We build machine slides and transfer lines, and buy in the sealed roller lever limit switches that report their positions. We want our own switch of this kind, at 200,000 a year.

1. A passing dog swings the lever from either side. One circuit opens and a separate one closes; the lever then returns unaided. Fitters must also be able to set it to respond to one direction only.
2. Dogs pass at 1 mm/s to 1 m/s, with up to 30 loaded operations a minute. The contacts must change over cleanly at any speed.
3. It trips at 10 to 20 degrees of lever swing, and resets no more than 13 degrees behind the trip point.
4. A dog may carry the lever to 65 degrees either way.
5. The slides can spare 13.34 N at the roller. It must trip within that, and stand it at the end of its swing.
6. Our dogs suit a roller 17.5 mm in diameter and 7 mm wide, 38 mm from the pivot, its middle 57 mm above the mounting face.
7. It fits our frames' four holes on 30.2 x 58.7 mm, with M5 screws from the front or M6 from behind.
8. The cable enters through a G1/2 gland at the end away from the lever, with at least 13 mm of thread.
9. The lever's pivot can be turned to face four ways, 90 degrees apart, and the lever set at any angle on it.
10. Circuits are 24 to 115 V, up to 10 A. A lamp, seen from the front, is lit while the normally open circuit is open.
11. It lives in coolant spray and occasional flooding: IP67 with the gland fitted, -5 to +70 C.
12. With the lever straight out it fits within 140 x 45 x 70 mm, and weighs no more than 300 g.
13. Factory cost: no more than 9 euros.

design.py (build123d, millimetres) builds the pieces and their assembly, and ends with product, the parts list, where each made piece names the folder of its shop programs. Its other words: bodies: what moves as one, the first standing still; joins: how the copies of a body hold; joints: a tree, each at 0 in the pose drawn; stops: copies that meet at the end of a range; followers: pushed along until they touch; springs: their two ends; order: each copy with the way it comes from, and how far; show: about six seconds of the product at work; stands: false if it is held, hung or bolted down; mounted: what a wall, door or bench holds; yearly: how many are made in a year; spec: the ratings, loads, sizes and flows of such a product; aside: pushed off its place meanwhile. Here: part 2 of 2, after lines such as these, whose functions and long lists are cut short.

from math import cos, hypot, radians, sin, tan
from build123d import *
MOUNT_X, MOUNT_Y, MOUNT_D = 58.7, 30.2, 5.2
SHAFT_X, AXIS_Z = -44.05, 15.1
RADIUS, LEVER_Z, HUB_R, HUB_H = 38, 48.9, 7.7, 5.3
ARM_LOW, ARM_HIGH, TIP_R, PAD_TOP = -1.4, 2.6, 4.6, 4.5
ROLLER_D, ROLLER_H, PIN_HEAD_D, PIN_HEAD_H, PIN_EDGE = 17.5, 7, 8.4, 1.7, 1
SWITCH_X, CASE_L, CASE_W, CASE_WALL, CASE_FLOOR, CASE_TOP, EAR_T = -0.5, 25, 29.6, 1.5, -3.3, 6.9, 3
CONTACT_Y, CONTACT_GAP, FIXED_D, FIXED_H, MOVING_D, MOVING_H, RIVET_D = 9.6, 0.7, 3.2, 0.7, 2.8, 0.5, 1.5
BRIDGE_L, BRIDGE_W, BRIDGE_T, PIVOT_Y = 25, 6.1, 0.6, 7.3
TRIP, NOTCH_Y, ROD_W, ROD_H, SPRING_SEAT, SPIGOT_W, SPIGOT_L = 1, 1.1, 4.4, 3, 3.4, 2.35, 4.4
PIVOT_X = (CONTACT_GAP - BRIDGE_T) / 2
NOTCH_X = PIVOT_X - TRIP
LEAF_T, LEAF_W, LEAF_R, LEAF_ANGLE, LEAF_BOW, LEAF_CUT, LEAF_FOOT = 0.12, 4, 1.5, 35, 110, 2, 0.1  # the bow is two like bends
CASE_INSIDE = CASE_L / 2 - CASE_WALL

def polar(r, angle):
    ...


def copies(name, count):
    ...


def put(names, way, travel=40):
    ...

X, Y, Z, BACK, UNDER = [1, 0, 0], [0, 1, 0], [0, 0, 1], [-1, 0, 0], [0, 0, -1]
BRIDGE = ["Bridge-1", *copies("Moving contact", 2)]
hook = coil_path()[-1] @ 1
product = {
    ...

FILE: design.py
    "followers": [
        {"joint": "upper cam", "between": ["Cam-1", "Head-1"], "toward": 1},
        {"joint": "lower cam", "between": ["Cam-2", "Head-1"], "toward": -1},
        {"joint": "plunger", "between": ["Plunger-1", "Cam-1", "Cam-2"], "toward": -1},
        {"joint": "rod", "between": ["Rod-1", "Plunger-1"], "toward": -1},
    ],
    "springs": [
        {"copy": "Return spring-1", "from": ["lower cam", [SHAFT_X + hook.X, -hook.Y, AXIS_Z - hook.Z]], "to": ["upper cam", [SHAFT_X + hook.X, hook.Y, AXIS_Z + hook.Z]]},
        {"copy": "Reset spring-1", "from": ["rod", [SWITCH_X + SPRING_SEAT, 0, AXIS_Z]], "to": ["frame", [SWITCH_X + CASE_INSIDE, 0, AXIS_Z]]},
        *[{"copy": f"Snap spring-{n}", "from": ["rod", [SWITCH_X + NOTCH_X, s * NOTCH_Y, AXIS_Z]],
           "to": ["bridge", [SWITCH_X + PIVOT_X, s * PIVOT_Y, AXIS_Z]]} for n, s in ((1, 1), (2, -1))],
    ],
    "order": [
        *[{"group": f"terminal {n}", "steps": [{"put": [f"Terminal-{n}"]}, put(f"Fixed contact-{n}", BACK if n < 3 else X, 5)]} for n in (1, 2, 3, 4)],
        {"group": "contact set", "steps": [
            {"put": ["Bridge-1"]}, put(copies("Moving contact", 2), X, 5), put("Rod-1", X),
            *[{**put(f"Snap spring-{n}", [*polar(1, s * LEAF_ANGLE), 0], 15), "aside": {name: [-3, 0, 0] for name in BRIDGE}} for n, s in ((1, 1), (2, -1))],
            put("Reset spring-1", X)]},
        {"group": "switch", "steps": [
            {"put": ["Switch case-1"]}, *[put(f"@terminal {n}", Z) for n in (1, 2, 3, 4)], put("@contact set", Z), put("Switch lid-1", Z),
            put(copies("Terminal screw", 4), Z)]},
        {"group": "cams", "steps": [{"put": ["Cam-1"]}, put("Return spring-1", UNDER), put("Cam-2", UNDER)]},
        {"group": "head", "steps": [
            {"put": ["Head-1"]}, put("Bush-1", Z), put("Oil seal-1", Z), put("@cams", X), put("Shaft-1", Z, 60), put("E-ring-1", X), put("Pointer plate-1", Z)]},
        {"group": "lever", "steps": [{"put": ["Lever-1"]}, put("Roller-1", Z), put("Roller pin-1", Z)]},
        {"group": "lamp", "steps": [{"put": ["Lamp board-1"]}, put(copies("Lamp spring", 2), UNDER)]},
        {"group": "cover", "steps": [{"put": ["Cover-1"]}, put("Lens-1", UNDER), put("@lamp", UNDER), put(copies("Board screw", 2), UNDER), put("Gasket-1", UNDER)]},
        {"put": ["Housing-1"]}, put("Earth screw-1", Z), put("@switch", Z), put(copies("Switch screw", 3), Z),
        put("Plunger-1", BACK), put("Seal ring-1", BACK), put("@head", BACK), put(copies("Head screw", 2), BACK),
        put("@lever", Z), put("Clamp bolt-1", Y), put("@cover", Z), put(copies("Cover screw", 3), Z),
    ],
    "show": [
        {"light": True, "seconds": 0.4},
        *[step for s in (1, -1) for step in (
            {"move": {"swing": 15 * s, "roller": -90 * s}, "seconds": 0.5},
            {"move": {"snap": -CONTACT_GAP}, "light": False, "seconds": 0.1},
            {"move": {"swing": 65 * s, "roller": -360 * s}, "seconds": 1},
            {"move": {"swing": 4 * s}, "seconds": 0.9},
            {"move": {"snap": 0}, "light": True, "seconds": 0.1},
            {"move": {"swing": 0}, "seconds": 0.3})],
    ],
    "mounted": ["Housing-1"],
    "stands": False,
    "spec": {
        "size": [125, 40, 62], "grams": 240, "ip": 67, "volts": 115,  # IP67 only once the installer's gland shuts the entry
        "mates": [["Housing-1", "G1/2 port"], ["Housing-1", f"holes {MOUNT_Y} x {MOUNT_X}"]],
        "loads": [{"on": "Roller-1", "newtons": 13.34, "way": Y, "at": [SHAFT_X - RADIUS, 0, LEVER_Z + PAD_TOP + ROLLER_H / 2]}],
    },
}
